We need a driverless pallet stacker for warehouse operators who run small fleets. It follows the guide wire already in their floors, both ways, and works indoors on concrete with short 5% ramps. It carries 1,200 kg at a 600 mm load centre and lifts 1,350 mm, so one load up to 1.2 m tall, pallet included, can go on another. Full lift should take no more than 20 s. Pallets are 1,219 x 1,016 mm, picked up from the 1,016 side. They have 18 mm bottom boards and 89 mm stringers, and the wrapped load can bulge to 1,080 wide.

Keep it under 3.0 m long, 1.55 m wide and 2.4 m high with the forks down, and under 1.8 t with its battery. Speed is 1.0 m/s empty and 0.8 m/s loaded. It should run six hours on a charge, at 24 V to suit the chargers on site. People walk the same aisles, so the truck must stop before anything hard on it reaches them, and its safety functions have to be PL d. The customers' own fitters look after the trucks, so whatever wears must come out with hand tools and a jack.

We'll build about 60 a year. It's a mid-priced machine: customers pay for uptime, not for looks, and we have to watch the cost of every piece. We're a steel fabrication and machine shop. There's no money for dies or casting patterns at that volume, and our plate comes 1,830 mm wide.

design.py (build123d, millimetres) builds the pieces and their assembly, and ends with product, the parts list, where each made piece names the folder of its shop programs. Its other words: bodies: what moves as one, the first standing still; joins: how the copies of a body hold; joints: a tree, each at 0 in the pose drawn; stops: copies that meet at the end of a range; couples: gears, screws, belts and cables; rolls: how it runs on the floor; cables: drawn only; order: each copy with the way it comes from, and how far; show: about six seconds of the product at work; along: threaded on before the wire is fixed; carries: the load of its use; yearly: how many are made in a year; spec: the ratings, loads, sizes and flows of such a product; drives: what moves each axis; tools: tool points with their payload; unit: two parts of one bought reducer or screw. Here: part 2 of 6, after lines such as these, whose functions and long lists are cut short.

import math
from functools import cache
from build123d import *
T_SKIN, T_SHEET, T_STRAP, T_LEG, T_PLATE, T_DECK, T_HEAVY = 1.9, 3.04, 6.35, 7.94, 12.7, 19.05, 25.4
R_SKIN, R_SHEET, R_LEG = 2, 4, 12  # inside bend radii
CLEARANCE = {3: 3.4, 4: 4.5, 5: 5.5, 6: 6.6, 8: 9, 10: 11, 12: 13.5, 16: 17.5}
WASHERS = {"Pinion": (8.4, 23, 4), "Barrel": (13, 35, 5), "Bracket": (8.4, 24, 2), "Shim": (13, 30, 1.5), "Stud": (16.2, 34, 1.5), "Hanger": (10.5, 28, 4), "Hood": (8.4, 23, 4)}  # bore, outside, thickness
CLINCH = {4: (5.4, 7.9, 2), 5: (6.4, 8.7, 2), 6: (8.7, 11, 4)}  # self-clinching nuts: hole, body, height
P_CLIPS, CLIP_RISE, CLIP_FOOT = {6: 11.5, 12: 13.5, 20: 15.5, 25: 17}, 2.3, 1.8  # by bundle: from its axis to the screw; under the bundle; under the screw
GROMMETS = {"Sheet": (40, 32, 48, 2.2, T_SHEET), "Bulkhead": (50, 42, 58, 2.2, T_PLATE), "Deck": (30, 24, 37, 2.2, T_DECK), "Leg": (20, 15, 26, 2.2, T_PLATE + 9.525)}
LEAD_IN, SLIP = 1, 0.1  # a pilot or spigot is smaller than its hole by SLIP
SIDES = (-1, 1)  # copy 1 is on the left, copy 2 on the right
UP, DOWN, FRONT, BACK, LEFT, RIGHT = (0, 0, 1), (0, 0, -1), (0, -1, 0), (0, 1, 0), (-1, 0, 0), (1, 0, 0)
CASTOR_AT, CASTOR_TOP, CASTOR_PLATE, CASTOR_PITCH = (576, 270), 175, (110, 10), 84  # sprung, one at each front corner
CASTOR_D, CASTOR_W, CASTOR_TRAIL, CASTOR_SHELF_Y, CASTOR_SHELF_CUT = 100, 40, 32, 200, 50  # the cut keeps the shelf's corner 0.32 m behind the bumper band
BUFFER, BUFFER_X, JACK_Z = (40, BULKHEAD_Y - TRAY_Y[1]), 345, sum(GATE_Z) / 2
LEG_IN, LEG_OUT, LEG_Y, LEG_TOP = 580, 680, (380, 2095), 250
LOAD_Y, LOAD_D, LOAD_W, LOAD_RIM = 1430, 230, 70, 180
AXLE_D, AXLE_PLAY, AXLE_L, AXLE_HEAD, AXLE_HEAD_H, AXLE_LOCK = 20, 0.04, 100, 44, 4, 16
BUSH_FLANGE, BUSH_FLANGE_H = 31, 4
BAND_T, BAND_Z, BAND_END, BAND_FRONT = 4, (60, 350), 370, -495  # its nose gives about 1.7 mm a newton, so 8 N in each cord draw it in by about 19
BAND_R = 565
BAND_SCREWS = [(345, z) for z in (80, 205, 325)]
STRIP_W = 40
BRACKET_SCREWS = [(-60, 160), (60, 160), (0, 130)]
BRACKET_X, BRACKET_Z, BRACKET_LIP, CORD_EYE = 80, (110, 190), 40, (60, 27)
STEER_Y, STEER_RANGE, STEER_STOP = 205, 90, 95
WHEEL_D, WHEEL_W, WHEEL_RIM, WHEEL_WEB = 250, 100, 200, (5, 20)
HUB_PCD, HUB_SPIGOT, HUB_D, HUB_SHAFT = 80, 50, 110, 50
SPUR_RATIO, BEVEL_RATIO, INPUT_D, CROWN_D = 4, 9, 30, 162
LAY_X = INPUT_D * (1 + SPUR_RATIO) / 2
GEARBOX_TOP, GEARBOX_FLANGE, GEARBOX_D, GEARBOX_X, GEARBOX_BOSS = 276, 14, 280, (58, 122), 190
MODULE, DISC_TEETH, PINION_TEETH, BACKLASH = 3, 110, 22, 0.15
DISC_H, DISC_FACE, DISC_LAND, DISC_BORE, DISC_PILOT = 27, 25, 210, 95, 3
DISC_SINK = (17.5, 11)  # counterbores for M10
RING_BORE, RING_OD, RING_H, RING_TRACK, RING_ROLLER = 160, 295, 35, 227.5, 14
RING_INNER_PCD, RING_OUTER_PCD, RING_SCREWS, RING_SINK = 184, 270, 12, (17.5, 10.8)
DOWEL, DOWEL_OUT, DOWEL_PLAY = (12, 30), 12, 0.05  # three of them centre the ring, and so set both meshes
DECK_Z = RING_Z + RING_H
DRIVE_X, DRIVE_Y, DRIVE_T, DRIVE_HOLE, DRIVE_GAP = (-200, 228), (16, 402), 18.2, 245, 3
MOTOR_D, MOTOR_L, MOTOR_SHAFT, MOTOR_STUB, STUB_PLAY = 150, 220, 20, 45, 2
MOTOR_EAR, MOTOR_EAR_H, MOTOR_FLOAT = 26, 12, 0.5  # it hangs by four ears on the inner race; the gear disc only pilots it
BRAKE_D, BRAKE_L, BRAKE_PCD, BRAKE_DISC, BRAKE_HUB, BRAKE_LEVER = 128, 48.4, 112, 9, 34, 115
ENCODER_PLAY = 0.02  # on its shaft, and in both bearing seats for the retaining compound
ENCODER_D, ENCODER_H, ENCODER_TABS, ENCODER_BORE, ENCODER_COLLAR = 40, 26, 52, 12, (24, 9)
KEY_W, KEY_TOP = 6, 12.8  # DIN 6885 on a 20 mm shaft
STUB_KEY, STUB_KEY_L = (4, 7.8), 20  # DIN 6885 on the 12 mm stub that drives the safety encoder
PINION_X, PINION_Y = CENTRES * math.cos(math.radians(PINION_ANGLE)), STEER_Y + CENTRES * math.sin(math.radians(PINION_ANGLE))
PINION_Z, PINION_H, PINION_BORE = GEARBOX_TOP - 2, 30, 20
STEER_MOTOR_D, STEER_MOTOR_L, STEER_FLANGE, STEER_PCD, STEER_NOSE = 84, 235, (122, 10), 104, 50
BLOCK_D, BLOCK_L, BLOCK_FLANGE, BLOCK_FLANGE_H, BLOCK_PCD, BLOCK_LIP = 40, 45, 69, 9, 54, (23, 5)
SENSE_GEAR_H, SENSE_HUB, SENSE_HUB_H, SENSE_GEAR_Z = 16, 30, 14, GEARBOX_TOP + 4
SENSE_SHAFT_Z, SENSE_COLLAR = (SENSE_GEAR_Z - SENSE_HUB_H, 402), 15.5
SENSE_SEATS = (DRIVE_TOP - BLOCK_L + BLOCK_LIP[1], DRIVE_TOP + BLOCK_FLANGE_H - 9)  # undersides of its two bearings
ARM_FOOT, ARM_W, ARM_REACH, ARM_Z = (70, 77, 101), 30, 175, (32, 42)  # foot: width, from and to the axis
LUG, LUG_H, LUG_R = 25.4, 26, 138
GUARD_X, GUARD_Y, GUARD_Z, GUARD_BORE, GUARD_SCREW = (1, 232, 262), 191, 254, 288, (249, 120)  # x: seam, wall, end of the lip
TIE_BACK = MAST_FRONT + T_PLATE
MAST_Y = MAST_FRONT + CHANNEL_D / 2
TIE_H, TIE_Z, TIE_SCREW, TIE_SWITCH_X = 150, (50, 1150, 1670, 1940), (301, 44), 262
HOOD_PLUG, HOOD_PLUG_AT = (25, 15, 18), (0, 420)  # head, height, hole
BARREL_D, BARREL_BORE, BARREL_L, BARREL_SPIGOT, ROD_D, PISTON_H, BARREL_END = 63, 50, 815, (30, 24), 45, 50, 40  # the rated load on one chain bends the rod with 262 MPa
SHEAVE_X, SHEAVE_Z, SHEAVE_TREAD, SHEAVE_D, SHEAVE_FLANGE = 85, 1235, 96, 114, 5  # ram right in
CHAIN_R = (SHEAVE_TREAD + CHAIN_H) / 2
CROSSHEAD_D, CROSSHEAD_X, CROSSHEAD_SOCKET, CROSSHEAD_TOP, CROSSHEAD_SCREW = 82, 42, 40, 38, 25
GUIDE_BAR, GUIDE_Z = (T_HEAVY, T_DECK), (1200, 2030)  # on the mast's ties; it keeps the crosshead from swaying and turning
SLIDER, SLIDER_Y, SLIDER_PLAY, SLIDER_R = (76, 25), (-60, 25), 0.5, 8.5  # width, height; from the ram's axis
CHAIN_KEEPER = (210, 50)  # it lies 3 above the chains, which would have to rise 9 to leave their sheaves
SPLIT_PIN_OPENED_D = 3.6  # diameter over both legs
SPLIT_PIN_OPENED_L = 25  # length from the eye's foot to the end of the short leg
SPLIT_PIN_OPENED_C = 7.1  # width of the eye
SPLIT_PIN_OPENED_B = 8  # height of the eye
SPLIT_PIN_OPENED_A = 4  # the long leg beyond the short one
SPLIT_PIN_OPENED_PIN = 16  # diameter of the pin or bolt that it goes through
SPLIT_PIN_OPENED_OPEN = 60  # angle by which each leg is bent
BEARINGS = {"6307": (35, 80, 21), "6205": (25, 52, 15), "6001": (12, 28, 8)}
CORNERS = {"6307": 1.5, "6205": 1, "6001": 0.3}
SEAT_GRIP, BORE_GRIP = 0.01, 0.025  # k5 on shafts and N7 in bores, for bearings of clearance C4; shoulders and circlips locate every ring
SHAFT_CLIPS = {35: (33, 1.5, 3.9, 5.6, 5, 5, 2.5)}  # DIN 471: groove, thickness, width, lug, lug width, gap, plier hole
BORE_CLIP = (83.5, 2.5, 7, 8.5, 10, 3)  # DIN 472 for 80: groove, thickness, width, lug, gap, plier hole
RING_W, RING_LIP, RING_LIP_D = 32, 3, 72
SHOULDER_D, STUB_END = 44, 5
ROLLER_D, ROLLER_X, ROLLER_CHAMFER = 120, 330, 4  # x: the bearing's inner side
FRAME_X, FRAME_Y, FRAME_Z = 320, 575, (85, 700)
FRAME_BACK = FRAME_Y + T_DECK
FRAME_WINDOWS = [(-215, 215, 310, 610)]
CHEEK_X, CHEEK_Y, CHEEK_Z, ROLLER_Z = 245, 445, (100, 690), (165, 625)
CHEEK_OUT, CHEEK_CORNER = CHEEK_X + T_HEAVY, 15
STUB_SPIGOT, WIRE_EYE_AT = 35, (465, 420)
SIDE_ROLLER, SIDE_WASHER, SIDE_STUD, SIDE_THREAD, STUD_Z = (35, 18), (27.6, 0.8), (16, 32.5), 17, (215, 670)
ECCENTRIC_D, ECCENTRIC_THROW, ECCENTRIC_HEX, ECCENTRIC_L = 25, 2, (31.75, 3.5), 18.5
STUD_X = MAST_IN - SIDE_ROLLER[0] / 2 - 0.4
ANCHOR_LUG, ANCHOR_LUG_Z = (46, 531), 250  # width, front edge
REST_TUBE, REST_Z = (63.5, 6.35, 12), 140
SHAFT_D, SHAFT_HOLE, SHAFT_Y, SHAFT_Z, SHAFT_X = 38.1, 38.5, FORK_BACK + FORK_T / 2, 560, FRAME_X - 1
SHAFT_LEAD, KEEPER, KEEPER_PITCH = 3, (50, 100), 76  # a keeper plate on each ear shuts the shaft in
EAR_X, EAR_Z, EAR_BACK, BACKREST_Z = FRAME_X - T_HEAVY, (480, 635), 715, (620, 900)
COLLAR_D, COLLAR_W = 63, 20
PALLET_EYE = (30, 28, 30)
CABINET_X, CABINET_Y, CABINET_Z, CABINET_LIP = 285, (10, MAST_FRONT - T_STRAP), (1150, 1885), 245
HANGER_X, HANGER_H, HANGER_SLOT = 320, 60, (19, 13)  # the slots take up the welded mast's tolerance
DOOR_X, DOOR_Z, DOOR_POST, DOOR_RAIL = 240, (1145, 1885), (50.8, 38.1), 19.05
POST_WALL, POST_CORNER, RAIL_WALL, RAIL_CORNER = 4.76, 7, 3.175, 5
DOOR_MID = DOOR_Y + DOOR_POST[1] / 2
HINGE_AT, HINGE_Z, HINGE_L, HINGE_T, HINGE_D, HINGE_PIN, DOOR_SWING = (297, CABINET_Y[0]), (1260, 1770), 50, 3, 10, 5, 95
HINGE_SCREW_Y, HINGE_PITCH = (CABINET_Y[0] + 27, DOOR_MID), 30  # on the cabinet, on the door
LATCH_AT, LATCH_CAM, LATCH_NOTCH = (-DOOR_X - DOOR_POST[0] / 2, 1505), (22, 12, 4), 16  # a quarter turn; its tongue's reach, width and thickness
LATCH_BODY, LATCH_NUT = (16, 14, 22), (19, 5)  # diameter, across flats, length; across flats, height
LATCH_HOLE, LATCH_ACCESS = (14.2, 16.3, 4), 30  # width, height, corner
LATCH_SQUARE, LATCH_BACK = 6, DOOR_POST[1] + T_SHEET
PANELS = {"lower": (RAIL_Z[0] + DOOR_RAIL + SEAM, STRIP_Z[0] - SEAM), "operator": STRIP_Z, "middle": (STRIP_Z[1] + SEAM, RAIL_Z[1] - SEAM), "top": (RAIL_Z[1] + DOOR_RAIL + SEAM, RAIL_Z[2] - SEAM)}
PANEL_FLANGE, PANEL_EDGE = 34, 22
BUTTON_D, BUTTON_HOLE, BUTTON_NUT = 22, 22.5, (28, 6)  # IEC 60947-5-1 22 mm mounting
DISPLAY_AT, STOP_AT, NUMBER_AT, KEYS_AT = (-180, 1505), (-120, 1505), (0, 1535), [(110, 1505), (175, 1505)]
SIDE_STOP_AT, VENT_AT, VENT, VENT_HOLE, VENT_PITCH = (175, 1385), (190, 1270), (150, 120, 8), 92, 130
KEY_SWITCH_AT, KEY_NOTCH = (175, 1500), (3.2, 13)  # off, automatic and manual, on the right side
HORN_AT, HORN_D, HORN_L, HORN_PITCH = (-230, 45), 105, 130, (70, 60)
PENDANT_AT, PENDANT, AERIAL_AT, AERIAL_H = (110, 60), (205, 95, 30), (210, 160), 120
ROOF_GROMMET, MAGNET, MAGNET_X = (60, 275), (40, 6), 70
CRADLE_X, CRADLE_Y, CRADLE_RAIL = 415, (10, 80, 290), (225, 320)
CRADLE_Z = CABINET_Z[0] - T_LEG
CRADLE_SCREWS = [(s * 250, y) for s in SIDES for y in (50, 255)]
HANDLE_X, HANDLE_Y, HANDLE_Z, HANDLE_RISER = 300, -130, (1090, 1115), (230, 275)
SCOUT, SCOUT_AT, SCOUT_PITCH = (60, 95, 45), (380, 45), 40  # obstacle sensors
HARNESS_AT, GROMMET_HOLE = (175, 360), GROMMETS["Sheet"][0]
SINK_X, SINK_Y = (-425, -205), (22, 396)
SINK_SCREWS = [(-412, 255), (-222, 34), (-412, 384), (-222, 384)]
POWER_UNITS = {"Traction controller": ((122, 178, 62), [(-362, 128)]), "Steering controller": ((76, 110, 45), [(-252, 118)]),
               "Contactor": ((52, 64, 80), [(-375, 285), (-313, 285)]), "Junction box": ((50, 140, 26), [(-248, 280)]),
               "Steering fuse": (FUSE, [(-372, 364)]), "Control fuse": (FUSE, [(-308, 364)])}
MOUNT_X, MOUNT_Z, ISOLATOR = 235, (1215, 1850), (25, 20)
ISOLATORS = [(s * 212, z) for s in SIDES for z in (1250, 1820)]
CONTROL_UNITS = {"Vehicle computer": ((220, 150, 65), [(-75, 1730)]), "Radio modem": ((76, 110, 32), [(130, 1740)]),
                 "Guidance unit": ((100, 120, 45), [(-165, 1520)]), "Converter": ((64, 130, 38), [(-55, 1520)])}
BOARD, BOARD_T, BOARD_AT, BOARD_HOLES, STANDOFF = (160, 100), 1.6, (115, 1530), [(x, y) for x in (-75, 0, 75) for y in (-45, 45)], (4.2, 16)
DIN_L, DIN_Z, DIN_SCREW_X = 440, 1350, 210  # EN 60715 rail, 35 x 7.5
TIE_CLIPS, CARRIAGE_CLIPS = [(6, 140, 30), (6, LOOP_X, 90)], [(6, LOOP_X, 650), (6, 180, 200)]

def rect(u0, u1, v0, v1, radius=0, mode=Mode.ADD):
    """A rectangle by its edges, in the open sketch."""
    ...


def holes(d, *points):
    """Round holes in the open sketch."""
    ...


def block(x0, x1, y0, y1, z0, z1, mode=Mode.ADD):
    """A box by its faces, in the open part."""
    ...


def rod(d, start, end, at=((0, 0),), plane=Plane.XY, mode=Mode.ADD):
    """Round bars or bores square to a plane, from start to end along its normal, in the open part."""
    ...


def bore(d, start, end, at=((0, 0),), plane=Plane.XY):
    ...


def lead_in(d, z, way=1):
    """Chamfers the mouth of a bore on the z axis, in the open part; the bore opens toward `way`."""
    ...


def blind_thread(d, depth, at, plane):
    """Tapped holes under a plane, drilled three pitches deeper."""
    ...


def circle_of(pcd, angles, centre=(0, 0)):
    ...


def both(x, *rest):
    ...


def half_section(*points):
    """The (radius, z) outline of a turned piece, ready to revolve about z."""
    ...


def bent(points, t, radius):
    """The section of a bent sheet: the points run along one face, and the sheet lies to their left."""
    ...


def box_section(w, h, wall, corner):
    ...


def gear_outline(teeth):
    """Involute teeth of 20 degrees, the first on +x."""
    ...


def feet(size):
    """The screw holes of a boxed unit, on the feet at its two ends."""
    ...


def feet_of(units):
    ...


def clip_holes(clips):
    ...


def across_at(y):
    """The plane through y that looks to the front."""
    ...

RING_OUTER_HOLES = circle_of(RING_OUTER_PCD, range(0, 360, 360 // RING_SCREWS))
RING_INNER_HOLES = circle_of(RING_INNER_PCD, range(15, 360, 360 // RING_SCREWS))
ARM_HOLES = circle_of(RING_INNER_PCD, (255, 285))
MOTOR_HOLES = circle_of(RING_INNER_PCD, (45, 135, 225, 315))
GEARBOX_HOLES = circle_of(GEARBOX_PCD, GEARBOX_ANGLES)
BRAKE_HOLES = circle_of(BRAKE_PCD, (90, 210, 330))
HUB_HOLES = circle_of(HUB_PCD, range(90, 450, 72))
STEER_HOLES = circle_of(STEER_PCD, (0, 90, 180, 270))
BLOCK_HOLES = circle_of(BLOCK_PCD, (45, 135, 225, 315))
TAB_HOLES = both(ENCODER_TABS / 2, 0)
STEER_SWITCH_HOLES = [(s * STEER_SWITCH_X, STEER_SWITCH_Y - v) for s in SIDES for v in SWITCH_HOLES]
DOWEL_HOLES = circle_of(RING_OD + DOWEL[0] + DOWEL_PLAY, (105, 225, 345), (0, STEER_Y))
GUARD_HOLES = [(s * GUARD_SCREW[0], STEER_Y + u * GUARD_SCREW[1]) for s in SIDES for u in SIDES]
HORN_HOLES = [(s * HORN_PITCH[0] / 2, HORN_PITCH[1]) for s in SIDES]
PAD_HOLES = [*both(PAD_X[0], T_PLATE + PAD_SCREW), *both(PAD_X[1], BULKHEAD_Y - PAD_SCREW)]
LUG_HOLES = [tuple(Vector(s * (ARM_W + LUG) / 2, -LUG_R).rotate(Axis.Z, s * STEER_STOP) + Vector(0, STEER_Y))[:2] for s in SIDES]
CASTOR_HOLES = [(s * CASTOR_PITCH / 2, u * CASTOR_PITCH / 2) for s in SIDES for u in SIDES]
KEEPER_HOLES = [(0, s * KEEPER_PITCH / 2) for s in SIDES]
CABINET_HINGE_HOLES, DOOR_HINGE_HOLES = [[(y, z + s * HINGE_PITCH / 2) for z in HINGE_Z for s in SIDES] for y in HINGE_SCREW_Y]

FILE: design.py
def make_bumper_band():
    x, y = LEG_OUT + BAND_T, BAND_FRONT - BAND_T
    with BuildPart() as band:
        with BuildSketch(Plane.XY.offset(BAND_Z[0])):
            add(bent([(-x, BAND_END), (-x, y), (x, y), (x, BAND_END)], BAND_T, BAND_R))
        extrude(amount=BAND_Z[1] - BAND_Z[0])
        bore(CLEARANCE[8], -x, x, BAND_SCREWS, Plane.YZ)
        bore(CLEARANCE[8], -BAND_FRONT, -y, BRACKET_SCREWS, Plane.XZ)
    return band.part


def make_clamp_strip():
    y = BAND_SCREWS[0][0]
    with BuildPart() as strip:
        with BuildSketch(Plane.YZ):
            rect(y - STRIP_W / 2, y + STRIP_W / 2, *BAND_Z, 4)
            holes(CLEARANCE[8], *BAND_SCREWS)
        extrude(amount=T_SHEET / 2, both=True)
    return strip.part


def make_cord_bracket():
    low, top = BRACKET_Z
    with BuildPart() as bracket:
        with BuildSketch(Plane.YZ):
            add(bent([(BRACKET_LIP, top), (0, top), (0, low)], T_SHEET, R_SHEET))
        extrude(amount=BRACKET_X, both=True)
        bore(CLEARANCE[8], 0, -T_SHEET, BRACKET_SCREWS, Plane.XZ)
        bore(7, top - T_SHEET, top, both(*CORD_EYE))
    return bracket.part


# ======== Load wheels
def make_load_axle():
    r, head = (AXLE_D - AXLE_PLAY) / 2, AXLE_HEAD / 2
    with BuildPart() as axle:
        revolve(half_section((0, -AXLE_HEAD_H), (head, -AXLE_HEAD_H), (head, 0), (r, 0), (r, AXLE_L - LEAD_IN), (r - LEAD_IN, AXLE_L), (0, AXLE_L)), Axis.Z)
        bore(CLEARANCE[5], 0, -AXLE_HEAD_H, [(AXLE_LOCK, 0)])
    return axle.part


def make_axle_bush():
    """Two of them, pressed into a wheel's bearings, meet in its middle."""
    r, inside, length = (BEARINGS["6205"][0] + SEAT_GRIP) / 2, AXLE_D / 2, LOAD_W / 2
    with BuildPart() as bush:
        revolve(half_section((inside, -BUSH_FLANGE_H), (BUSH_FLANGE / 2, -BUSH_FLANGE_H), (BUSH_FLANGE / 2, 0), (r, 0), (r, length - 0.5), (r - 0.5, length), (inside, length)), Axis.Z)
    return bush.part


# ======== Steering
def make_drive_plate():
    with BuildPart() as plate:
        with BuildSketch():
            rect(*DRIVE_X, *DRIVE_Y, 10)
            holes(DRIVE_HOLE, (0, STEER_Y))
            holes(STEER_NOSE, (PINION_X, PINION_Y))
            holes(BLOCK_D, (-PINION_X, PINION_Y))
            holes(DOWEL[0], *DOWEL_HOLES)
            holes(10, *[(x, STEER_Y + y) for x, y in RING_OUTER_HOLES], *LUG_HOLES)
            holes(12, *PAD_HOLES)
            holes(8, *[(PINION_X + x, PINION_Y + y) for x, y in STEER_HOLES])
            holes(5, *[(x - PINION_X, PINION_Y + y) for x, y in BLOCK_HOLES], *STEER_SWITCH_HOLES)
        extrude(amount=DRIVE_T)
    return plate.part


def make_steering_lug():
    with BuildPart() as lug:
        with BuildSketch():
            Circle(LUG / 2)
            holes(CLEARANCE[10], (0, 0))
        extrude(amount=LUG_H)
    return lug.part


def make_gear_disc():
    top = DISC_H + DISC_PILOT
    with BuildPart() as disc:
        extrude(gear_outline(DISC_TEETH), DISC_FACE, dir=UP)
        rod(DISC_LAND, DISC_FACE, DISC_H)  # only this land touches the slewing ring
        rod(RING_BORE - DOWEL_PLAY, DISC_H, top)  # centres it in the ring
        chamfer(disc.edges().group_by(Axis.Z)[-1], LEAD_IN / 2)
        bore(DISC_BORE, 0, top)  # pilots the motor above and the gearbox below
        lead_in(DISC_BORE, top)
        lead_in(DISC_BORE, 0, -1)
        bore(CLEARANCE[10], 0, top, RING_INNER_HOLES)
        bore(DISC_SINK[0], 0, DISC_SINK[1], RING_INNER_HOLES)
        bore(10, 0, DISC_H, GEARBOX_HOLES)
    return disc.part


def make_pinion():
    with BuildPart() as pinion:
        extrude(gear_outline(PINION_TEETH), PINION_H, dir=UP)
        bore(PINION_BORE, 0, PINION_H)
        lead_in(PINION_BORE, PINION_H)
        block(0, KEY_TOP, -KEY_W / 2, KEY_W / 2, 0, PINION_H, Mode.SUBTRACT)
    return pinion.part


def make_encoder_gear():
    with BuildPart() as gear:
        extrude(gear_outline(PINION_TEETH), SENSE_GEAR_H, dir=UP)
        rod(SENSE_HUB, -SENSE_HUB_H, 0)
        bore(ENCODER_BORE, -SENSE_HUB_H, SENSE_GEAR_H)
        lead_in(ENCODER_BORE, SENSE_GEAR_H)
        bore(5, 0, SENSE_HUB / 2, [(0, -SENSE_HUB_H / 2)], Plane.YZ)
    return gear.part


def make_encoder_shaft():
    r, collar, (z0, z1) = (ENCODER_BORE - ENCODER_PLAY) / 2, SENSE_COLLAR / 2, SENSE_SHAFT_Z
    low, high, length = SENSE_SEATS[0] + BEARINGS["6001"][2] - z0, SENSE_SEATS[1] - z0, z1 - z0
    with BuildPart() as shaft:
        revolve(half_section((0, 0), (r - 0.5, 0), (r, 0.5), (r, low), (collar, low), (collar, high), (r, high), (r, length - 0.5), (r - 0.5, length), (0, length)), Axis.Z)
    return shaft.part


def make_encoder_block():
    seat, lip, r, flange = (BEARINGS["6001"][1] + ENCODER_PLAY) / 2, BLOCK_LIP[0] / 2, (BLOCK_D - SLIP) / 2, BLOCK_FLANGE / 2
    with BuildPart() as housing:  # the flange's underside lies on z = 0
        revolve(half_section((lip, -BLOCK_L), (r - LEAD_IN, -BLOCK_L), (r, LEAD_IN - BLOCK_L), (r, 0), (flange, 0), (flange, BLOCK_FLANGE_H), (seat + 0.5, BLOCK_FLANGE_H),
                             (seat, BLOCK_FLANGE_H - 0.5), (seat, BLOCK_LIP[1] - BLOCK_L), (lip, BLOCK_LIP[1] - BLOCK_L)), Axis.Z)
        bore(CLEARANCE[5], 0, BLOCK_FLANGE_H, BLOCK_HOLES)
        bore(3, 0, BLOCK_FLANGE_H, TAB_HOLES)
    return housing.part


def make_stop_arm():
    width, near, far = ARM_FOOT
    with BuildPart() as arm:  # z is the steering axis
        with BuildSketch():
            rect(-width / 2, width / 2, -far, -near)
        extrude(amount=ARM_Z[1])
        with BuildSketch(Plane.XY.offset(ARM_Z[0])):
            rect(-ARM_W / 2, ARM_W / 2, -ARM_REACH, -far)
        extrude(amount=ARM_Z[1] - ARM_Z[0])
        fillet([e for e in arm.edges().filter_by(Axis.Z) if abs(e.center().Y + far) < 0.1 and abs(e.center().X) < width / 4], 8)
        bore(CLEARANCE[10], 0, ARM_Z[1], ARM_HOLES)
    return arm.part


def make_gear_guard():
    """One half of the tray under the steering gears; z is the steering axis."""
    seam, wall, lip = GUARD_X
    with BuildPart() as guard:
        with BuildSketch(Plane.XZ):
            add(bent([(seam, GUARD_Z), (wall, GUARD_Z), (wall, DECK_Z - T_SKIN), (lip, DECK_Z - T_SKIN)], T_SKIN, R_SKIN))
        extrude(amount=GUARD_Y, both=True)
        bore(GUARD_BORE, GUARD_Z, GUARD_Z + T_SKIN)
        bore(CLEARANCE[5], DECK_Z - T_SKIN, DECK_Z, [(x, y - STEER_Y) for x, y in GUARD_HOLES if x > 0])
    return guard.part


# ======== Lift
def clip_seat(bearing, z):
    """The outline of a shaft's end from its shoulder at z: bearing seat, circlip groove, lead-in."""
    d, _, width = BEARINGS[bearing]
    r, (groove, t, *_) = (d + SEAT_GRIP) / 2, SHAFT_CLIPS[d]
    end = z + width + STUB_END
    return [(r, z), (r, z + width), (groove / 2, z + width), (groove / 2, z + width + t + 0.1), (r, z + width + t + 0.1), (r, end - LEAD_IN), (r - LEAD_IN, end), (0, end)]


def bearing_bore():
    """The outline of a roller's or sheave's bore, from its open side down: lead-in, circlip groove, seat, lip."""
    _, od, width = BEARINGS["6307"]
    r, (groove, t, *_), top = (od - BORE_GRIP) / 2, BORE_CLIP, RING_W - RING_LIP
    return [(r + LEAD_IN, top), (r, top - LEAD_IN), (r, width + t + 0.15), (groove / 2, width + t + 0.15), (groove / 2, width), (r, width), (r, 0), (RING_LIP_D / 2, 0), (RING_LIP_D / 2, -RING_LIP)]


def make_mast_roller():
    r, top = ROLLER_D / 2, RING_W - RING_LIP
    with BuildPart() as roller:
        revolve(half_section((r, -RING_LIP), (r, top - ROLLER_CHAMFER), (r - ROLLER_CHAMFER, top), *bearing_bore()), Axis.Z)
    return roller.part


def make_sheave():
    r, tread, top = SHEAVE_D / 2, SHEAVE_TREAD / 2, RING_W - RING_LIP
    with BuildPart() as sheave:
        revolve(half_section((r, -RING_LIP), (r, SHEAVE_FLANGE - RING_LIP), (tread, SHEAVE_FLANGE - RING_LIP), (tread, top - SHEAVE_FLANGE), (r, top - SHEAVE_FLANGE), (r, top), *bearing_bore()), Axis.Z)
    return sheave.part


SHEAVE_SEAT = SHEAVE_X - RING_W / 2 + RING_LIP


def make_crosshead():
    r = CROSSHEAD_D / 2
    half = [(r, CROSSHEAD_X), (SHOULDER_D / 2, CROSSHEAD_X + 6), (SHOULDER_D / 2, SHEAVE_SEAT), *clip_seat("6307", SHEAVE_SEAT)]
    with BuildPart() as head:  # the ram's rod enters from +x
        revolve(half_section(*[(u, -z) for u, z in half[::-1]], *half), Axis.Z)
        bore(ROD_D + SLIP, r - CROSSHEAD_SOCKET, r, plane=Plane.YZ)
        bore(8, 0, r, [(r - CROSSHEAD_SOCKET / 2 - 5, 0)], Plane.XZ)
        block(-r, -CROSSHEAD_TOP, -r, r, -SHEAVE_SEAT, SHEAVE_SEAT, Mode.SUBTRACT)  # the slider's seat
        blind_thread(8, 17, [(0, s * CROSSHEAD_SCREW) for s in SIDES], Plane((-CROSSHEAD_TOP, 0, 0), BACK, LEFT))
    return head.part


def make_guide_slider():
    (width, height), half = SLIDER, GUIDE_BAR[0] / 2 + SLIDER_PLAY
    with BuildPart() as slider:  # z is the ram's axis; its fork runs on the guide bar
        with BuildSketch():
            rect(-width / 2, width / 2, *SLIDER_Y, 4)
            rect(-half, half, 2 * SLIDER_Y[0], TIE_BACK + GUIDE_BAR[1] + SLIDER_R - MAST_Y, SLIDER_R, Mode.SUBTRACT)
            holes(CLEARANCE[8], *both(CROSSHEAD_SCREW, 0))
        extrude(amount=height)
    return slider.part


def make_chain_keeper():
    with BuildPart() as keeper:
        with BuildSketch():
            RectangleRounded(*CHAIN_KEEPER, 6)
            holes(CLEARANCE[8], *both(CROSSHEAD_SCREW, 0))
        extrude(amount=T_STRAP)
    return keeper.part


def make_roller_stub():
    r, reach = (STUB_SPIGOT - SLIP) / 2, ROLLER_X - CHEEK_OUT
    with BuildPart() as stub:
        revolve(half_section((0, 3 - T_HEAVY), (r - LEAD_IN, 3 - T_HEAVY), (r, 3 + LEAD_IN - T_HEAVY), (r, 0), (SHOULDER_D / 2, 0), (SHOULDER_D / 2, reach), *clip_seat("6307", reach)), Axis.Z)
    return stub.part


def make_eccentric_bush():
    flats, head = ECCENTRIC_HEX
    with BuildPart() as bush:  # its hexagon bears on z = 0; the throw is toward +y
        rod(ECCENTRIC_D - SLIP / 2, 0, ECCENTRIC_L)
        chamfer(bush.edges().group_by(Axis.Z)[-1], LEAD_IN / 2)
        with BuildSketch():
            RegularPolygon(flats / 2, 6, major_radius=False)
        extrude(amount=-head)
        bore(SIDE_STUD[0], -head, ECCENTRIC_L, [(0, ECCENTRIC_THROW)])
    return bush.part


def make_carriage_frame():
    with BuildPart() as frame:
        with BuildSketch(Plane.XZ):
            rect(-FRAME_X, FRAME_X, *FRAME_Z, 10)
            for window in FRAME_WINDOWS:
                rect(*window, 40, Mode.SUBTRACT)
            holes(ECCENTRIC_D, *[p for z in STUD_Z for p in both(STUD_X, z - ECCENTRIC_THROW)])
            holes(5, *clip_holes(CARRIAGE_CLIPS))
        extrude(amount=-T_DECK)
    return frame.part


def make_carriage_cheek():
    (z0, z1), corner = CHEEK_Z, CHEEK_CORNER
    with BuildPart() as cheek:
        with BuildSketch(Plane.YZ):
            Polygon((CHEEK_Y + corner, z0), (FRAME_Y, z0), (FRAME_Y, z1), (CHEEK_Y + corner, z1), (CHEEK_Y, z1 - corner), (CHEEK_Y, z0 + corner), align=None)
            holes(STUB_SPIGOT, *[(MAST_Y, z) for z in ROLLER_Z])
            holes(8, WIRE_EYE_AT)
        extrude(amount=T_HEAVY / 2, both=True)
    return cheek.part


def make_anchor_lug():
    with BuildPart() as lug:
        with BuildSketch():
            rect(-ANCHOR_LUG[0] / 2, ANCHOR_LUG[0] / 2, ANCHOR_LUG[1], FRAME_Y)
            holes(CLEARANCE[16], (0, MAST_Y + CHAIN_R))
        extrude(amount=T_HEAVY)
    return lug.part


def make_rest_tube():
    side, wall, corner = REST_TUBE
    with BuildPart() as tube:
        with BuildSketch(Plane.YZ):
            add(box_section(side, side, wall, corner))
        extrude(amount=FRAME_X - 15, both=True)
        bore(5, wall - side / 2, -side / 2, [(v, u) for u, v in feet(PALLET_EYE)])
    return tube.part


def make_carriage_ear():
    with BuildPart() as ear:
        with BuildSketch(Plane.YZ):
            Polygon((FRAME_BACK, EAR_Z[0]), (SHAFT_Y - 20, EAR_Z[0]), (EAR_BACK, SHAFT_Z - 35), (EAR_BACK, BACKREST_Z[1]), (SHAFT_Y, BACKREST_Z[1]),
                    (SHAFT_Y - 20, EAR_Z[1] + 40), (FRAME_BACK, EAR_Z[1]), align=None)
            holes(SHAFT_HOLE, (SHAFT_Y, SHAFT_Z))
            holes(8, *[(SHAFT_Y + y, SHAFT_Z + z) for y, z in KEEPER_HOLES])
        extrude(amount=T_HEAVY / 2, both=True)
    return ear.part


def make_backrest():
    (z0, z1), slots = BACKREST_Z, 6
    with BuildPart() as rest:
        with BuildSketch(Plane.XZ):
            rect(-EAR_X, EAR_X, z0, z1)
            with Locations((0, (z0 + z1) / 2)):
                with GridLocations(92, 0, slots, 1):
                    RectangleRounded(58, z1 - z0 - 80, 12, mode=Mode.SUBTRACT)
        extrude(amount=T_LEG)
    return rest.part


def make_hanger_shaft():
    with BuildPart() as shaft:
        Cylinder(SHAFT_D / 2, 2 * SHAFT_X)
        chamfer(shaft.edges().filter_by(GeomType.CIRCLE), SHAFT_LEAD)
    return shaft.part


def make_shaft_keeper():
    with BuildPart() as keeper:
        with BuildSketch():
            RectangleRounded(*KEEPER, 6)
            holes(CLEARANCE[8], *KEEPER_HOLES)
        extrude(amount=T_STRAP)
    return keeper.part


def make_fork_collar():
    r, inside = COLLAR_D / 2, SHAFT_HOLE / 2
    with BuildPart() as collar:
        revolve(half_section((inside, 0), (r, 0), (r, COLLAR_W - LEAD_IN), (r - LEAD_IN, COLLAR_W), (inside + 0.5, COLLAR_W), (inside, COLLAR_W - 0.5)), Axis.Z)
        bore(8, 0, r, [(0, COLLAR_W / 2)], Plane.YZ)
    return collar.part


# ======== Cabinet
def make_cabinet_wrap():
    (y0, y1), (z0, z1), x = CABINET_Y, CABINET_Z, CABINET_X
    with BuildPart() as wrap:
        with BuildSketch(Plane.XY.offset(z0 + T_SHEET)):
            add(bent([(CABINET_LIP, y0), (x, y0), (x, y1), (-x, y1), (-x, y0), (-CABINET_LIP, y0)], T_SHEET, R_SHEET))
        extrude(amount=z1 - z0 - 2 * T_SHEET)
        with BuildSketch(Plane.YZ):
            with Locations(VENT_AT):
                RectangleRounded(VENT_HOLE, VENT_HOLE, 3)
                with GridLocations(VENT_PITCH, 0, 2, 1):
                    Circle(CLINCH[4][0] / 2)
            with Locations(SIDE_STOP_AT):
                Circle(BUTTON_HOLE / 2)
        extrude(amount=x, both=True, mode=Mode.SUBTRACT)
        bore(CLINCH[5][0], x - T_SHEET, x, CABINET_HINGE_HOLES, Plane.YZ)
        with BuildSketch(Plane.YZ.offset(x)):
            with Locations(KEY_SWITCH_AT):
                Circle(BUTTON_HOLE / 2)
                Rectangle(*KEY_NOTCH, align=(Align.CENTER, Align.MIN))
        extrude(amount=-T_SHEET, mode=Mode.SUBTRACT)
        with BuildSketch(across_at(y0)):  # the latch's tongue passes this notch, and turns down behind the lip
            rect(LATCH_AT[0] - LATCH_NOTCH / 2, 0, LATCH_AT[1] - LATCH_NOTCH / 2, LATCH_AT[1] + LATCH_NOTCH / 2, 3)
        extrude(amount=-T_SHEET, mode=Mode.SUBTRACT)
        bore(CLEARANCE[6], 0, T_SHEET, ISOLATORS, across_at(y1))
    return wrap.part


def make_cabinet_floor():
    with BuildPart() as floor:
        with BuildSketch():
            rect(-CABINET_X, CABINET_X, *CABINET_Y, R_SHEET + T_SHEET)
            holes(GROMMET_HOLE, *both(*HARNESS_AT))
            holes(CLINCH[6][0], *CRADLE_SCREWS)
        extrude(amount=T_SHEET)
    return floor.part


def make_cabinet_roof():
    with BuildPart() as roof:
        with BuildSketch():
            rect(-CABINET_X, CABINET_X, *CABINET_Y, R_SHEET + T_SHEET)
            holes(CLINCH[5][0], *[(HORN_AT[0] + x, HORN_AT[1] + y) for x, y in HORN_HOLES])
            holes(BUTTON_HOLE, AERIAL_AT)
            holes(GROMMET_HOLE, ROOF_GROMMET)
        extrude(amount=-T_SHEET)
    return roof.part

def make_cabinet_hanger():
    with BuildPart() as hanger:
        with BuildSketch(Plane.XZ):
            RectangleRounded(2 * HANGER_X, HANGER_H, 6)
            with Locations(*both(TIE_SCREW[0], 0)):
                SlotOverall(*HANGER_SLOT, rotation=90, mode=Mode.SUBTRACT)
        extrude(amount=T_STRAP)
    return hanger.part


def panel_screws(name):
    z0, z1 = PANELS[name]
    return [z0 + PANEL_EDGE, z1 - PANEL_EDGE]


def door_post(s):
    """In the open part; the panels are on its side toward -s."""
    (w, depth), z0 = DOOR_POST, DOOR_Z[0]
    with BuildSketch() as section:
        add(box_section(w, depth, POST_WALL, POST_CORNER))
    extrude(section.sketch, DOOR_Z[1] - z0)
    bore(4, -s * w / 2, s * (POST_WALL - w / 2), [(0, z - z0) for name in PANELS for z in panel_screws(name)], Plane.YZ)


def make_right_door_post():
    half = DOOR_POST[0] / 2
    with BuildPart() as post:
        door_post(1)
        bore(5, half - POST_WALL, half, [(y - DOOR_MID, z - DOOR_Z[0]) for y, z in DOOR_HINGE_HOLES], Plane.YZ)
    return post.part


def make_left_door_post():
    half, z = DOOR_POST[1] / 2, LATCH_AT[1] - DOOR_Z[0]
    with BuildPart() as post:
        door_post(-1)
        with BuildSketch(Plane.XZ):  # its flats clock the latch
            with Locations((0, z)):
                RectangleRounded(*LATCH_HOLE)
        extrude(amount=half, mode=Mode.SUBTRACT)
        bore(LATCH_ACCESS, 0, -half, [(0, z)], Plane.XZ)  # for the latch's nut and its socket
    return post.part


def make_door_rail():
    with BuildPart() as rail:
        with BuildSketch(Plane.YZ):
            add(box_section(DOOR_POST[1], DOOR_RAIL, RAIL_WALL, RAIL_CORNER))
        extrude(amount=DOOR_X, both=True)
    return rail.part


def door_panel(name, buttons=()):
    z0, z1 = PANELS[name]
    with BuildPart() as panel:
        with BuildSketch(Plane.XY.offset(z0)):
            add(bent([(-DOOR_X, PANEL_FLANGE), (-DOOR_X, 0), (DOOR_X, 0), (DOOR_X, PANEL_FLANGE)], T_SKIN, R_SKIN))
        extrude(amount=z1 - z0)
        bore(CLEARANCE[4], -DOOR_X, DOOR_X, [(DOOR_POST[1] / 2, z) for z in panel_screws(name)], Plane.YZ)
        if buttons:
            bore(BUTTON_HOLE, 0, -T_SKIN, buttons, Plane.XZ)
    return panel.part


def make_lower_panel():
    return door_panel("lower")


def make_operator_panel():
    return door_panel("operator", [DISPLAY_AT, STOP_AT, NUMBER_AT, *KEYS_AT])


def make_middle_panel():
    return door_panel("middle")


def make_top_panel():
    return door_panel("top")


def make_cradle():
    y0, y1, y2 = CRADLE_Y
    with BuildPart() as cradle:
        with BuildSketch() as outline:
            rect(-CRADLE_X, CRADLE_X, y0, y1)
            for s in SIDES:
                rect(s * CRADLE_RAIL[0], s * CRADLE_RAIL[1], y0, y2)
            fillet(outline.vertices(), 8)
            holes(CLEARANCE[6], *CRADLE_SCREWS, *[p for s in SIDES for p in both(SCOUT_AT[0], SCOUT_AT[1] + s * SCOUT_PITCH / 2)])
        extrude(amount=T_LEG)
    return cradle.part


def make_handle():
    (z0, z1), (y0, y1) = HANDLE_Z, HANDLE_RISER
    with BuildPart() as handle:
        with BuildSketch(Plane.YZ) as outline:
            Polygon((HANDLE_Y, z0), (y1, z0), (y1, CRADLE_Z), (y0, CRADLE_Z), (y0, z1), (HANDLE_Y, z1), align=None)
            fillet(outline.vertices().filter_by(lambda v: v.Y < z1 + 1), 10)
        extrude(amount=T_DECK / 2, both=True)
    return handle.part


def make_mounting_plate():
    with BuildPart() as plate:
        with BuildSketch(Plane.XZ):
            rect(-MOUNT_X, MOUNT_X, *MOUNT_Z, 6)
            holes(CLEARANCE[6], *ISOLATORS)
            holes(5, *feet_of(CONTROL_UNITS), *both(DIN_SCREW_X, DIN_Z))
            holes(STANDOFF[0], *[(BOARD_AT[0] + x, BOARD_AT[1] + y) for x, y in BOARD_HOLES])
        extrude(amount=-T_LEG)
    return plate.part


def make_heat_plate():
    with BuildPart() as plate:
        with BuildSketch():
            rect(*SINK_X, *SINK_Y, 6)
            holes(CLEARANCE[6], *SINK_SCREWS)
            holes(5, *feet_of(POWER_UNITS))
        extrude(amount=T_LEG)
    return plate.part


def make_stop_board():
    with BuildPart() as board:
        with BuildSketch():
            Rectangle(*BOARD)
            holes(3.2, *BOARD_HOLES)
        extrude(amount=BOARD_T)
    return board.part


# ======== Bought parts: fasteners and bearings
CAP_HEADS = {3: (5.5, 2.5), 4: (7, 3), 5: (8.5, 4), 6: (10, 5), 8: (13, 6), 10: (16, 8), 12: (18, 10)}  # ISO 4762: head, key
BUTTON_HEADS = {4: (7.6, 2.2, 2.5), 5: (9.5, 2.75, 3), 6: (10.5, 3.3, 4), 8: (14, 4.4, 5), 10: (17.5, 5.5, 6)}  # ISO 7380: head, height, key
NUTS = {8: (13, 6.8), 10: (16, 5), 16: (24, 14.8), BUTTON_D: BUTTON_NUT}  # across flats, height
NUT_STANDARDS = {8: "ISO7040", 10: "ISO4035", 16: "ISO4032"}
THIN_NUT = 8  # ISO 8675 M16 x 1.5


@cache
def make_screw(standard, d, length):
    r, tip = d / 2, min(0.6, 0.12 * d)
    if standard == "ISO4762":
        head, key = CAP_HEADS[d]
        top, crown = d, [(head / 2, 0), (head / 2, 0.9 * d), (head / 2 - 0.1 * d, d)]
    elif standard == "ISO7380":
        head, top, key = BUTTON_HEADS[d]
        crown = [(head / 2, 0), (head / 2, 0.15 * top), (0.45 * head, 0.42 * top), (0.36 * head, 0.74 * top), (0.62 * key, top)]
    elif standard == "ISO10642":
        top, key, crown = 0, 0.625 * d, [(1.12 * d, 0)]
    else:
        top, key, crown = 0, d / 2, []
    neck = -0.62 * d if standard == "ISO10642" else 0
    with BuildPart() as screw:
        revolve(half_section((0, -length), (r - tip, -length), (r, tip - length), (r, neck), *crown, (0, top)), Axis.Z)
        with BuildSketch(Plane.XY.offset(top)):
            RegularPolygon(key / 2, 6, major_radius=False)
        extrude(amount=-0.55 * (top or 0.8 * d), mode=Mode.SUBTRACT)
    return screw.part


@cache
def make_nut(d, thin=None):
    flats, height = NUTS[d][0], thin or NUTS[d][1]
    with BuildPart() as nut:
        with BuildSketch():
            RegularPolygon(flats / 2, 6, major_radius=False)
            holes(d, (0, 0))
        extrude(amount=height)
        if d == 8:  # ISO 7040: the crown round its nylon ring
            add(ring(d, 12, height, 9.2))
    return nut.part


@cache
def make_clinch_nut(d):
    hole, body, height = CLINCH[d]
    with BuildPart() as nut:  # the sheet's face lies on z = 0
        rod(body, 0, height)
        rod(hole, -0.9, 0)
        bore(d, -0.9, height)
    return nut.part


def make_dowel():
    d, length = DOWEL
    with BuildPart() as pin:
        rod(d, 0, length)
        chamfer(pin.edges().filter_by(GeomType.CIRCLE), d / 10)
    return pin.part


def make_split_pin_opened_pin():
    gap = 0.01 * SPLIT_PIN_OPENED_D  # half the play between the legs
    r = (SPLIT_PIN_OPENED_C - SPLIT_PIN_OPENED_D) / 2 + gap  # inside of the eye
    h = SPLIT_PIN_OPENED_B - SPLIT_PIN_OPENED_C / 2  # its centre
    r_foot = (h * h + gap * gap - r * r) / (2 * (r - gap))
    x, z = (r_foot + gap) * r / (r_foot + r), r_foot * h / (r_foot + r)
    with BuildPart() as pin:
        for side, length in ((1, SPLIT_PIN_OPENED_L + SPLIT_PIN_OPENED_A), (-1, SPLIT_PIN_OPENED_L)):
            with BuildSketch() as section:  # half-round wire, the flat inside
                Circle(SPLIT_PIN_OPENED_D / 2)
                with Locations((side * (gap - SPLIT_PIN_OPENED_D), 0)):
                    Rectangle(2 * SPLIT_PIN_OPENED_D, 2 * SPLIT_PIN_OPENED_D, mode=Mode.SUBTRACT)
            bend, turn = SPLIT_PIN_OPENED_D, math.radians(SPLIT_PIN_OPENED_OPEN)
            x_bent, z_bent = side * (gap + bend - bend * math.cos(turn)), -SPLIT_PIN_OPENED_PIN - bend * math.sin(turn)
            tail = length - SPLIT_PIN_OPENED_PIN - bend * turn
            with BuildLine(Plane.XZ) as leg:
                Line((side * gap, 0), (side * gap, -SPLIT_PIN_OPENED_PIN))
                TangentArc((side * gap, -SPLIT_PIN_OPENED_PIN), (x_bent, z_bent), tangent=(0, -1))
                Line((x_bent, z_bent), (x_bent + side * tail * math.sin(turn), z_bent - tail * math.cos(turn)))
            sweep(section.sketch, path=leg.line)
        with BuildLine(Plane.XZ) as eye_line:
            foot = TangentArc((-gap, 0), (-x, z), tangent=(0, 1))
            eye = TangentArc((-x, z), (x, z), tangent=foot % 1)
            TangentArc((x, z), (gap, 0), tangent=eye % 1)
        sweep(section.sketch, path=eye_line.line)
    return pin.part


def make_battery_buffer():
    with BuildPart() as buffer:
        rod(BUFFER[0], -BUFFER[1], 0)
    return buffer.part


@cache
def make_p_clip(d):
    axis, screw = [(0, d / 2 + CLIP_RISE)], P_CLIPS[d]
    with BuildPart() as clip:  # the bundle runs along y
        rod(d + 6.2, -7.2, 7.2, axis, Plane.XZ)
        block(0, screw, -6, 6, 0, CLIP_FOOT)
        rod(12, 0, CLIP_FOOT, [(screw, 0)])
        bore(d, -7.2, 7.2, axis, Plane.XZ)
        bore(5.3, 0, CLIP_FOOT, [(screw, 0)])
        bore(10, CLIP_FOOT, d + 6, [(screw, 0)])
        split(bisect_by=Plane.XY)
    return clip.part


def ring(inside, outside, z0, z1):
    with BuildPart() as tube:
        rod(outside, z0, z1)
        bore(inside, z0, z1)
    return tube.part


def make_washer(name):
    inside, outside, t = WASHERS[name]
    return ring(inside, outside, 0, t)


@cache
def make_inner_ring(bearing):
    d, od, width = BEARINGS[bearing]
    with BuildPart() as inner:
        add(ring(d, d + 0.32 * (od - d), 0, width))
        chamfer(inner.edges().filter_by(GeomType.CIRCLE).group_by(SortBy.RADIUS)[0], CORNERS[bearing])
    return inner.part


@cache
def make_outer_ring(bearing):
    """With its balls and seals, which stand back from the faces."""
    d, od, width = BEARINGS[bearing]
    inside, race = (d + 0.32 * (od - d)) / 2 + 0.05, od / 2 - 0.13 * (od - d)
    with BuildPart() as outer:
        revolve(half_section((inside, 0.3), (race, 0.3), (race, 0), (od / 2, 0), (od / 2, width), (race, width), (race, width - 0.3), (inside, width - 0.3)), Axis.Z)
        chamfer(outer.edges().filter_by(GeomType.CIRCLE).group_by(SortBy.RADIUS)[-1], CORNERS[bearing])
    return outer.part


@cache
def make_shaft_clip(d):
    groove, t, width, lug, lug_w, gap, hole = SHAFT_CLIPS[d]
    r, across = groove / 2, (gap + lug_w) / 2
    with BuildPart() as clip:
        with BuildSketch() as flat:
            with Locations((0, 0.2 * width)):
                Circle(r + 0.8 * width)
            with Locations(*both(across, -0.6 * r)):
                Rectangle(lug_w, r + lug, align=(Align.CENTER, Align.MAX))
            Circle(r + lug, mode=Mode.INTERSECT)
            holes(groove, (0, 0))
            rect(-gap / 2, gap / 2, -r - 2 * lug, 0, mode=Mode.SUBTRACT)
            fillet(flat.vertices(), 0.15 * width)
            holes(hole, *both(across, -math.sqrt((r + lug - hole) ** 2 - across**2)))
        extrude(amount=t)
    return clip.part


def make_bore_clip():
    groove, t, width, lug, gap, hole = BORE_CLIP
    r, across = groove / 2, gap / 2 + hole
    turn = math.asin(across / (r - lug + hole))
    with BuildPart() as clip:
        with BuildSketch() as flat:
            Circle(r + width)
            holes(groove - 1.6 * width, (0, -0.2 * width))
            with Locations(Rot(0, 0, math.degrees(turn)) * Pos(-gap / 4, -r)):
                Rectangle(2 * hole + gap / 2, 2 * lug)
            mirror(about=Plane.YZ)
            Circle(r, mode=Mode.INTERSECT)
            rect(-gap / 2, gap / 2, -groove, 0, mode=Mode.SUBTRACT)
            fillet(flat.vertices(), 0.2 * width)
            holes(hole, *both(across, -across / math.tan(turn)))
        extrude(amount=t)
    return clip.part


def make_magnet():
    with BuildPart() as magnet:
        rod(MAGNET[0], 0, MAGNET[1])
    return magnet.part


def make_grommet(kind):
    hole, inside, flange, lip, panel = GROMMETS[kind]
    with BuildPart() as grommet:  # the panel lies from z = 0 up
        rod(flange, -lip, 0)
        rod(hole, 0, panel)
        rod(flange, panel, panel + lip)
        bore(inside, -lip, panel + lip)
    return grommet.part


def make_isolator():
    d, h = ISOLATOR
    with BuildPart() as buffer:
        rod(d, 0, h)
        bore(6, 0, 8)
        bore(6, h - 8, h)
    return buffer.part


def snap_plug(height, dome):
    head, _, hole = HOOD_PLUG
    with BuildPart() as plug:
        rod(head, 0, height)
        fillet(plug.edges().group_by(Axis.Z)[-1], dome)
        r = (hole - SLIP) / 2
        revolve(half_section((r - 1.2, 0), (r, 0), (r, -T_SHEET), (r + 0.45, -T_SHEET - 0.3), (r - 0.5, -9), (r - 1.2, -9)), Axis.Z)
        with Locations((0, 0, -5)):
            with PolarLocations(r, 6):
                Box(6, 2, 9, mode=Mode.SUBTRACT)  # slots between the barbed fingers
    return plug.part


def make_hood_plug():
    return snap_plug(HOOD_PLUG[1], 6)


def make_nose_plug():
    return snap_plug(3, 2)


def make_fixed_leaf():
    """A cranked hinge about z. Its lugs stop the door."""
    x, r, half = CABINET_X - HINGE_AT[0], HINGE_D / 2, HINGE_L / 2
    face = DOOR_X + DOOR_POST[0] + HINGE_T - HINGE_AT[0]
    with BuildPart() as leaf:
        block(x, x + HINGE_T, r - HINGE_T, 38, -half, half)
        rod(HINGE_PIN, -half, half)
        for s in SIDES:
            rod(HINGE_D, s * HINGE_D, s * half)
            block(x, 0, r - HINGE_T, r, s * HINGE_D, s * half)
            with Locations(Rot(0, 0, DOOR_SWING)):
                block(face, face + 4, -13, 0, s * HINGE_D, s * half)
        bore(CLEARANCE[5], x, x + HINGE_T, [(HINGE_SCREW_Y[0] - HINGE_AT[1], s * HINGE_PITCH / 2) for s in SIDES], Plane.YZ)
    return leaf.part


def make_door_leaf():
    x, r, half, knuckle = DOOR_X + DOOR_POST[0] - HINGE_AT[0], HINGE_D / 2, HINGE_L / 2, HINGE_D - 0.1
    with BuildPart() as leaf:
        block(x, x + HINGE_T, -30, -r - 0.5, -half, half)
        block(x, 0, -r - 1, -2, -knuckle, knuckle)
        rod(HINGE_D, -knuckle, knuckle)
        bore(HINGE_PIN + 0.1, -half, half)
        bore(CLEARANCE[5], x, x + HINGE_T, [(HINGE_SCREW_Y[1] - HINGE_AT[1], s * HINGE_PITCH / 2) for s in SIDES], Plane.YZ)
    return leaf.part


def make_latch_housing():
    d, flats, length = LATCH_BODY
    with BuildPart() as housing:  # the post's face lies on z = 0
        with BuildSketch():
            Circle(d / 2)
            Rectangle(flats, 2 * d, mode=Mode.INTERSECT)
        extrude(amount=-length)
        rod(21, 0, 3)
        bore(9.1, -length, 3)
        bore(11.1, -4, 3)
        bore(11.1, -length, 4 - length)
        with BuildSketch(Plane.XY.offset(-4)):  # the quarter that its stop lug turns through
            Circle(6)
            rect(-1.5, 6, -1.5, 6, mode=Mode.INTERSECT)
        extrude(amount=-4, mode=Mode.SUBTRACT)
    return housing.part


def make_latch_nut():
    with BuildPart() as nut:
        with BuildSketch():
            RegularPolygon(LATCH_NUT[0] / 2, 6, major_radius=False)
            holes(LATCH_BODY[0], (0, 0))
        extrude(amount=LATCH_NUT[1])
    return nut.part


def make_latch_spindle():
    length, half, end = LATCH_BODY[2], LATCH_SQUARE / 2, 0.2 - LATCH_BACK - LATCH_CAM[2]
    with BuildPart() as spindle:
        rod(9, -LATCH_BACK, 0)
        rod(11, -4, 3)
        block(0, 5.7, -1.5, 1.5, -7, -4)
        rod(11, -length, 3.9 - length)
        block(-half, half, -half, half, end, -LATCH_BACK)
        block(-4.5, 4.5, -1, 1, 0, 3, Mode.SUBTRACT)
        bore(4, end, end + 9)
    return spindle.part


def make_latch_cam():
    reach, width, t = LATCH_CAM
    with BuildPart() as cam:
        with BuildSketch(Plane.XY.offset(-LATCH_BACK)):
            rect(-width / 2, width / 2, -reach, width / 2, 4)
            Rectangle(LATCH_SQUARE + 0.05, LATCH_SQUARE + 0.05, mode=Mode.SUBTRACT)
        extrude(amount=-t)
    return cam.part


def make_tube_plug():
    with BuildPart() as plug:
        with BuildSketch():
            RectangleRounded(*[side - 2 * (POST_WALL - 0.04) for side in DOOR_POST], POST_CORNER - POST_WALL + 0.04)  # over its ribs
        extrude(amount=-12)
    return plug.part


# ======== Bought parts: drive and steering
def keyed(d, z0, z1, mode=Mode.ADD, play=0):
    """A shaft with its key on +x, or the bore for it, in the open part."""
    rod(d - play / 10, z0, z1, mode=mode)
    block(0, KEY_TOP - play, play / 20 - KEY_W / 2, KEY_W / 2 - play / 20, z0, z1, mode)


def make_slew_outer():
    p, h, mid = RING_TRACK / 2 + 0.25, 0.7 * RING_ROLLER, RING_H / 2
    with BuildPart() as outer:
        revolve(half_section((p, 0), (RING_OD / 2, 0), (RING_OD / 2, RING_H), (p, RING_H), (p, mid + h), (p + h, mid), (p, mid - h)), Axis.Z)
        bore(CLEARANCE[10], 0, RING_H, RING_OUTER_HOLES)
        bore(RING_SINK[0], 0, RING_SINK[1], RING_OUTER_HOLES)
    return outer.part


def make_slew_inner():
    p, h, mid = RING_TRACK / 2, 0.7 * RING_ROLLER, RING_H / 2
    with BuildPart() as inner:  # the row of rollers is the ridge
        revolve(half_section((RING_BORE / 2, 0), (p - 0.25, 0), (p - 0.25, mid - h), (p, mid - h), (p + h, mid), (p, mid + h), (p - 0.25, mid + h), (p - 0.25, RING_H), (RING_BORE / 2, RING_H)), Axis.Z)
        bore(10, 0, RING_H, RING_INNER_HOLES)
    return inner.part


CROWN_X = LAY_X + CROWN_D / BEVEL_RATIO / 2 + 0.5


def make_gearbox_housing():
    """Its top face lies on z = 0. The spur pair is in the flange, the bevel pair in the boss beside the wheel."""
    (x0, x1), axle, r = GEARBOX_X, WHEEL_D / 2 - GEARBOX_TOP, GEARBOX_BOSS / 2
    with BuildPart() as housing:
        with BuildSketch(Plane.YZ.offset(x0)):
            with Locations((0, axle)):
                Circle(r)
            Polygon((-r + 3, axle + 20), (r - 3, axle + 20), (70, -GEARBOX_FLANGE), (-70, -GEARBOX_FLANGE), align=None)
        extrude(amount=x1 - x0)
        rod(GEARBOX_D, -GEARBOX_FLANGE, 0)
        rod(DISC_BORE, 0, 6)
        rod(100, -GEARBOX_FLANGE - 8, -GEARBOX_FLANGE)
        rod(GEARBOX_BOSS - 20, x1, x1 + 10, [(0, axle)], Plane.YZ)  # cover, its screws and the oil plug
        rod(13, x1 + 10, x1 + 16, circle_of(GEARBOX_BOSS - 44, range(0, 360, 45), (0, axle)), Plane.YZ)
        rod(20, x1, x1 + 8, [(0, axle + r + 12)], Plane.YZ)
        block(x1, x1 + 12, -5, 5, axle + r + 28, -GEARBOX_FLANGE)
        bore(HUB_SHAFT + 0.1, x0, x1 - 10, [(0, axle)], Plane.YZ)
        bore(INPUT_D + 0.1, -GEARBOX_FLANGE - 6, 6)
        bore(INPUT_D + 6.1, -GEARBOX_FLANGE - 6, -GEARBOX_FLANGE - 0.95)
        bore(INPUT_D * SPUR_RATIO + 1, -12, -2, [(LAY_X, 0)])
        bore(CROWN_D / BEVEL_RATIO + 0.1, axle + 50, -12, [(LAY_X, 0)])
        bore(CROWN_D + 1, CROWN_X - 1, CROWN_X + 15, [(0, axle)], Plane.YZ)
        bore(CLEARANCE[10], -GEARBOX_FLANGE, 0, GEARBOX_HOLES)
    return housing.part


def make_gearbox_input():
    with BuildPart() as sleeve:
        rod(INPUT_D, -GEARBOX_FLANGE - 6, 6)
        rod(INPUT_D + 6, -GEARBOX_FLANGE - 6, -GEARBOX_FLANGE - 1)  # its own bearing locates it
        keyed(MOTOR_SHAFT, DISC_H + DISC_PILOT - MOTOR_STUB - STUB_PLAY, 6, Mode.SUBTRACT)
    return sleeve.part


def make_gearbox_layshaft():
    """The spur wheel on the bevel pinion's shaft."""
    with BuildPart() as shaft:
        rod(INPUT_D * SPUR_RATIO - 1, -11.9, -2.1)
        rod(CROWN_D / BEVEL_RATIO, WHEEL_D / 2 - GEARBOX_TOP + 50, -11)
    return shaft.part


def make_gearbox_hub():
    """The output shaft, along z; z = 0 is the wheel's middle."""
    face = WHEEL_WEB[1]
    with BuildPart() as hub:
        rod(HUB_SPIGOT, face - 10, face)
        rod(HUB_D, face, GEARBOX_X[0] - 1)
        rod(HUB_SHAFT, face, GEARBOX_X[1] - 10)
        rod(CROWN_D, CROWN_X, CROWN_X + 14)
        bore(12, face, face + 24, HUB_HOLES)
    return hub.part


def make_drive_wheel():
    with BuildPart() as wheel:
        rod(WHEEL_RIM, -WHEEL_W / 2, WHEEL_W / 2)
        bore(WHEEL_RIM - 24, -WHEEL_W / 2, WHEEL_WEB[0])
        bore(WHEEL_RIM - 24, WHEEL_WEB[1], WHEEL_W / 2)
        bore(HUB_SPIGOT, *WHEEL_WEB)
        bore(CLEARANCE[12], *WHEEL_WEB, HUB_HOLES)
    return wheel.part


def tyre(d, rim, width):
    with BuildPart() as tread:
        revolve(half_section((rim / 2, -width / 2), (d / 2 - 4, -width / 2), (d / 2, 5 - width / 2), (d / 2, width / 2 - 5), (d / 2 - 4, width / 2), (rim / 2, width / 2)), Axis.Z)
    return tread.part


def make_drive_tyre():
    return tyre(WHEEL_D, WHEEL_RIM, WHEEL_W)


def make_load_tyre():
    return tyre(LOAD_D, LOAD_RIM, LOAD_W)


def make_load_wheel():
    _, od, width = BEARINGS["6205"]
    with BuildPart() as wheel:
        rod(LOAD_RIM, -LOAD_W / 2, LOAD_W / 2)
        bore(od - 6, -LOAD_W / 2, LOAD_W / 2)
        for s in SIDES:
            bore(od - BORE_GRIP, s * LOAD_W / 2, s * (LOAD_W / 2 - width))
            add(ring(od + 24, LOAD_RIM - 22, *sorted((s * 10, s * LOAD_W / 2))), mode=Mode.SUBTRACT)
    return wheel.part


def make_castor_plate():
    side, t = CASTOR_PLATE
    with BuildPart() as plate:  # it hangs under z = 0, on its swivel's axis
        with BuildSketch():
            RectangleRounded(side, side, 10)
            holes(10, *CASTOR_HOLES)
        extrude(amount=-t)
        rod(30, -t - 16, -t)
        rod(60, -t - 16, -t - 8)
    return plate.part


def make_castor_fork():
    top, axle, inside = -CASTOR_PLATE[1] - 0.1, CASTOR_D / 2 - CASTOR_TOP, CASTOR_W / 2 + 0.5
    with BuildPart() as fork:
        with BuildSketch(Plane.YZ):
            Polygon((-32, top - 30), (-32, top - 75), (CASTOR_TRAIL - 10, axle - 12), (CASTOR_TRAIL + 14, axle - 12), (CASTOR_TRAIL + 14, top - 70), (32, top - 30), align=None)
        extrude(amount=inside + 8, both=True)
        block(-inside, inside, -CASTOR_D, CASTOR_D, axle - 12, axle + CASTOR_D / 2 + 15, Mode.SUBTRACT)
        rod(84, top - 34, top)
        rod(36, top - 70, top - 30, [(0, -32)])  # spring
        rod(15, -inside - 8, inside + 8, [(CASTOR_TRAIL, axle)], Plane.YZ)
        bore(30.1, top - 16, top)
        bore(60.1, top - 16, top - 7.8)
    return fork.part


def make_castor_wheel():
    with BuildPart() as wheel:
        add(tyre(CASTOR_D, 15.1, CASTOR_W))
    return wheel.part


def make_traction_stator():
    seat = RING_H - DISC_PILOT
    with BuildPart() as stator:  # the gear disc's face lies on z = 0
        rod(MOTOR_D, MOTOR_FLOAT, MOTOR_L)
        rod(DISC_BORE, -4, MOTOR_FLOAT)
        with BuildSketch(Plane.XY.offset(seat)):
            for angle in (45, 135):
                SlotCenterToCenter(RING_INNER_PCD, MOTOR_EAR, rotation=angle)
            holes(CLEARANCE[10], *MOTOR_HOLES)
        extrude(amount=MOTOR_EAR_H)
        block(-35, 35, -MOTOR_D / 2 - 22, -MOTOR_D / 2 + 15, MOTOR_L - 75, MOTOR_L - 15)  # terminal box
        bore(97, 30, MOTOR_L - 25)
        bore(25.1, -4, MOTOR_L)
        bore(6, MOTOR_L - 16, MOTOR_L, BRAKE_HOLES)
    return stator.part


def make_traction_rotor():
    with BuildPart() as rotor:
        rod(25, -4, MOTOR_L)
        rod(96, 30.5, MOTOR_L - 70)  # armature
        rod(60, MOTOR_L - 70, MOTOR_L - 25.5)  # commutator
        keyed(MOTOR_SHAFT, -MOTOR_STUB, -4, play=0.3)
        keyed(MOTOR_SHAFT, MOTOR_L, MOTOR_L + 20, play=0.3)
        rod(ENCODER_BORE, MOTOR_L, MOTOR_L + BRAKE_L + ENCODER_H + ENCODER_COLLAR[1])
        block(0.3 - STUB_KEY[1], 0, 0.015 - STUB_KEY[0] / 2, STUB_KEY[0] / 2 - 0.015, MOTOR_L + BRAKE_L + 3, MOTOR_L + BRAKE_L + 3 + STUB_KEY_L)
    return rotor.part


def make_brake_body():
    with BuildPart() as body:  # armature plate and coil body on three sleeves
        rod(BRAKE_D - 1, BRAKE_DISC + 0.1, BRAKE_DISC + 7)
        rod(BRAKE_D, BRAKE_DISC + 7, BRAKE_L)
        chamfer(body.edges().group_by(Axis.Z)[-1], 1.2)
        rod(10, 0, BRAKE_DISC + 1, BRAKE_HOLES)
        rod(10, BRAKE_D / 2 - 3, BRAKE_LEVER, [(0, BRAKE_L / 2 + 5)], Plane.YZ.rotated((0, 0, -50)))  # hand release, behind the body cover
        bore(BRAKE_HUB + 1, 0, BRAKE_L)
        bore(6.4, 0, BRAKE_L, BRAKE_HOLES)
        bore(3, BRAKE_L - 8, BRAKE_L, TAB_HOLES)
    return body.part


def make_brake_disc():
    with BuildPart() as disc:
        rod(BRAKE_PCD - 12, 0, BRAKE_DISC)
        rod(BRAKE_HUB, 0, 20)
        keyed(MOTOR_SHAFT, 0, 20, Mode.SUBTRACT)
    return disc.part


def make_encoder_case():
    with BuildPart() as case:
        with BuildSketch():
            SlotCenterToCenter(ENCODER_TABS, 10)
            Circle(ENCODER_D / 2)
            holes(CLEARANCE[3], *TAB_HOLES)
        extrude(amount=1.5)
        rod(ENCODER_D, 0, ENCODER_H)
        rod(12, 0, ENCODER_D / 2 + 10, [(0, ENCODER_H - 8)], Plane.XZ)  # M12 socket
        bore(18.1, 0, ENCODER_H)
    return case.part
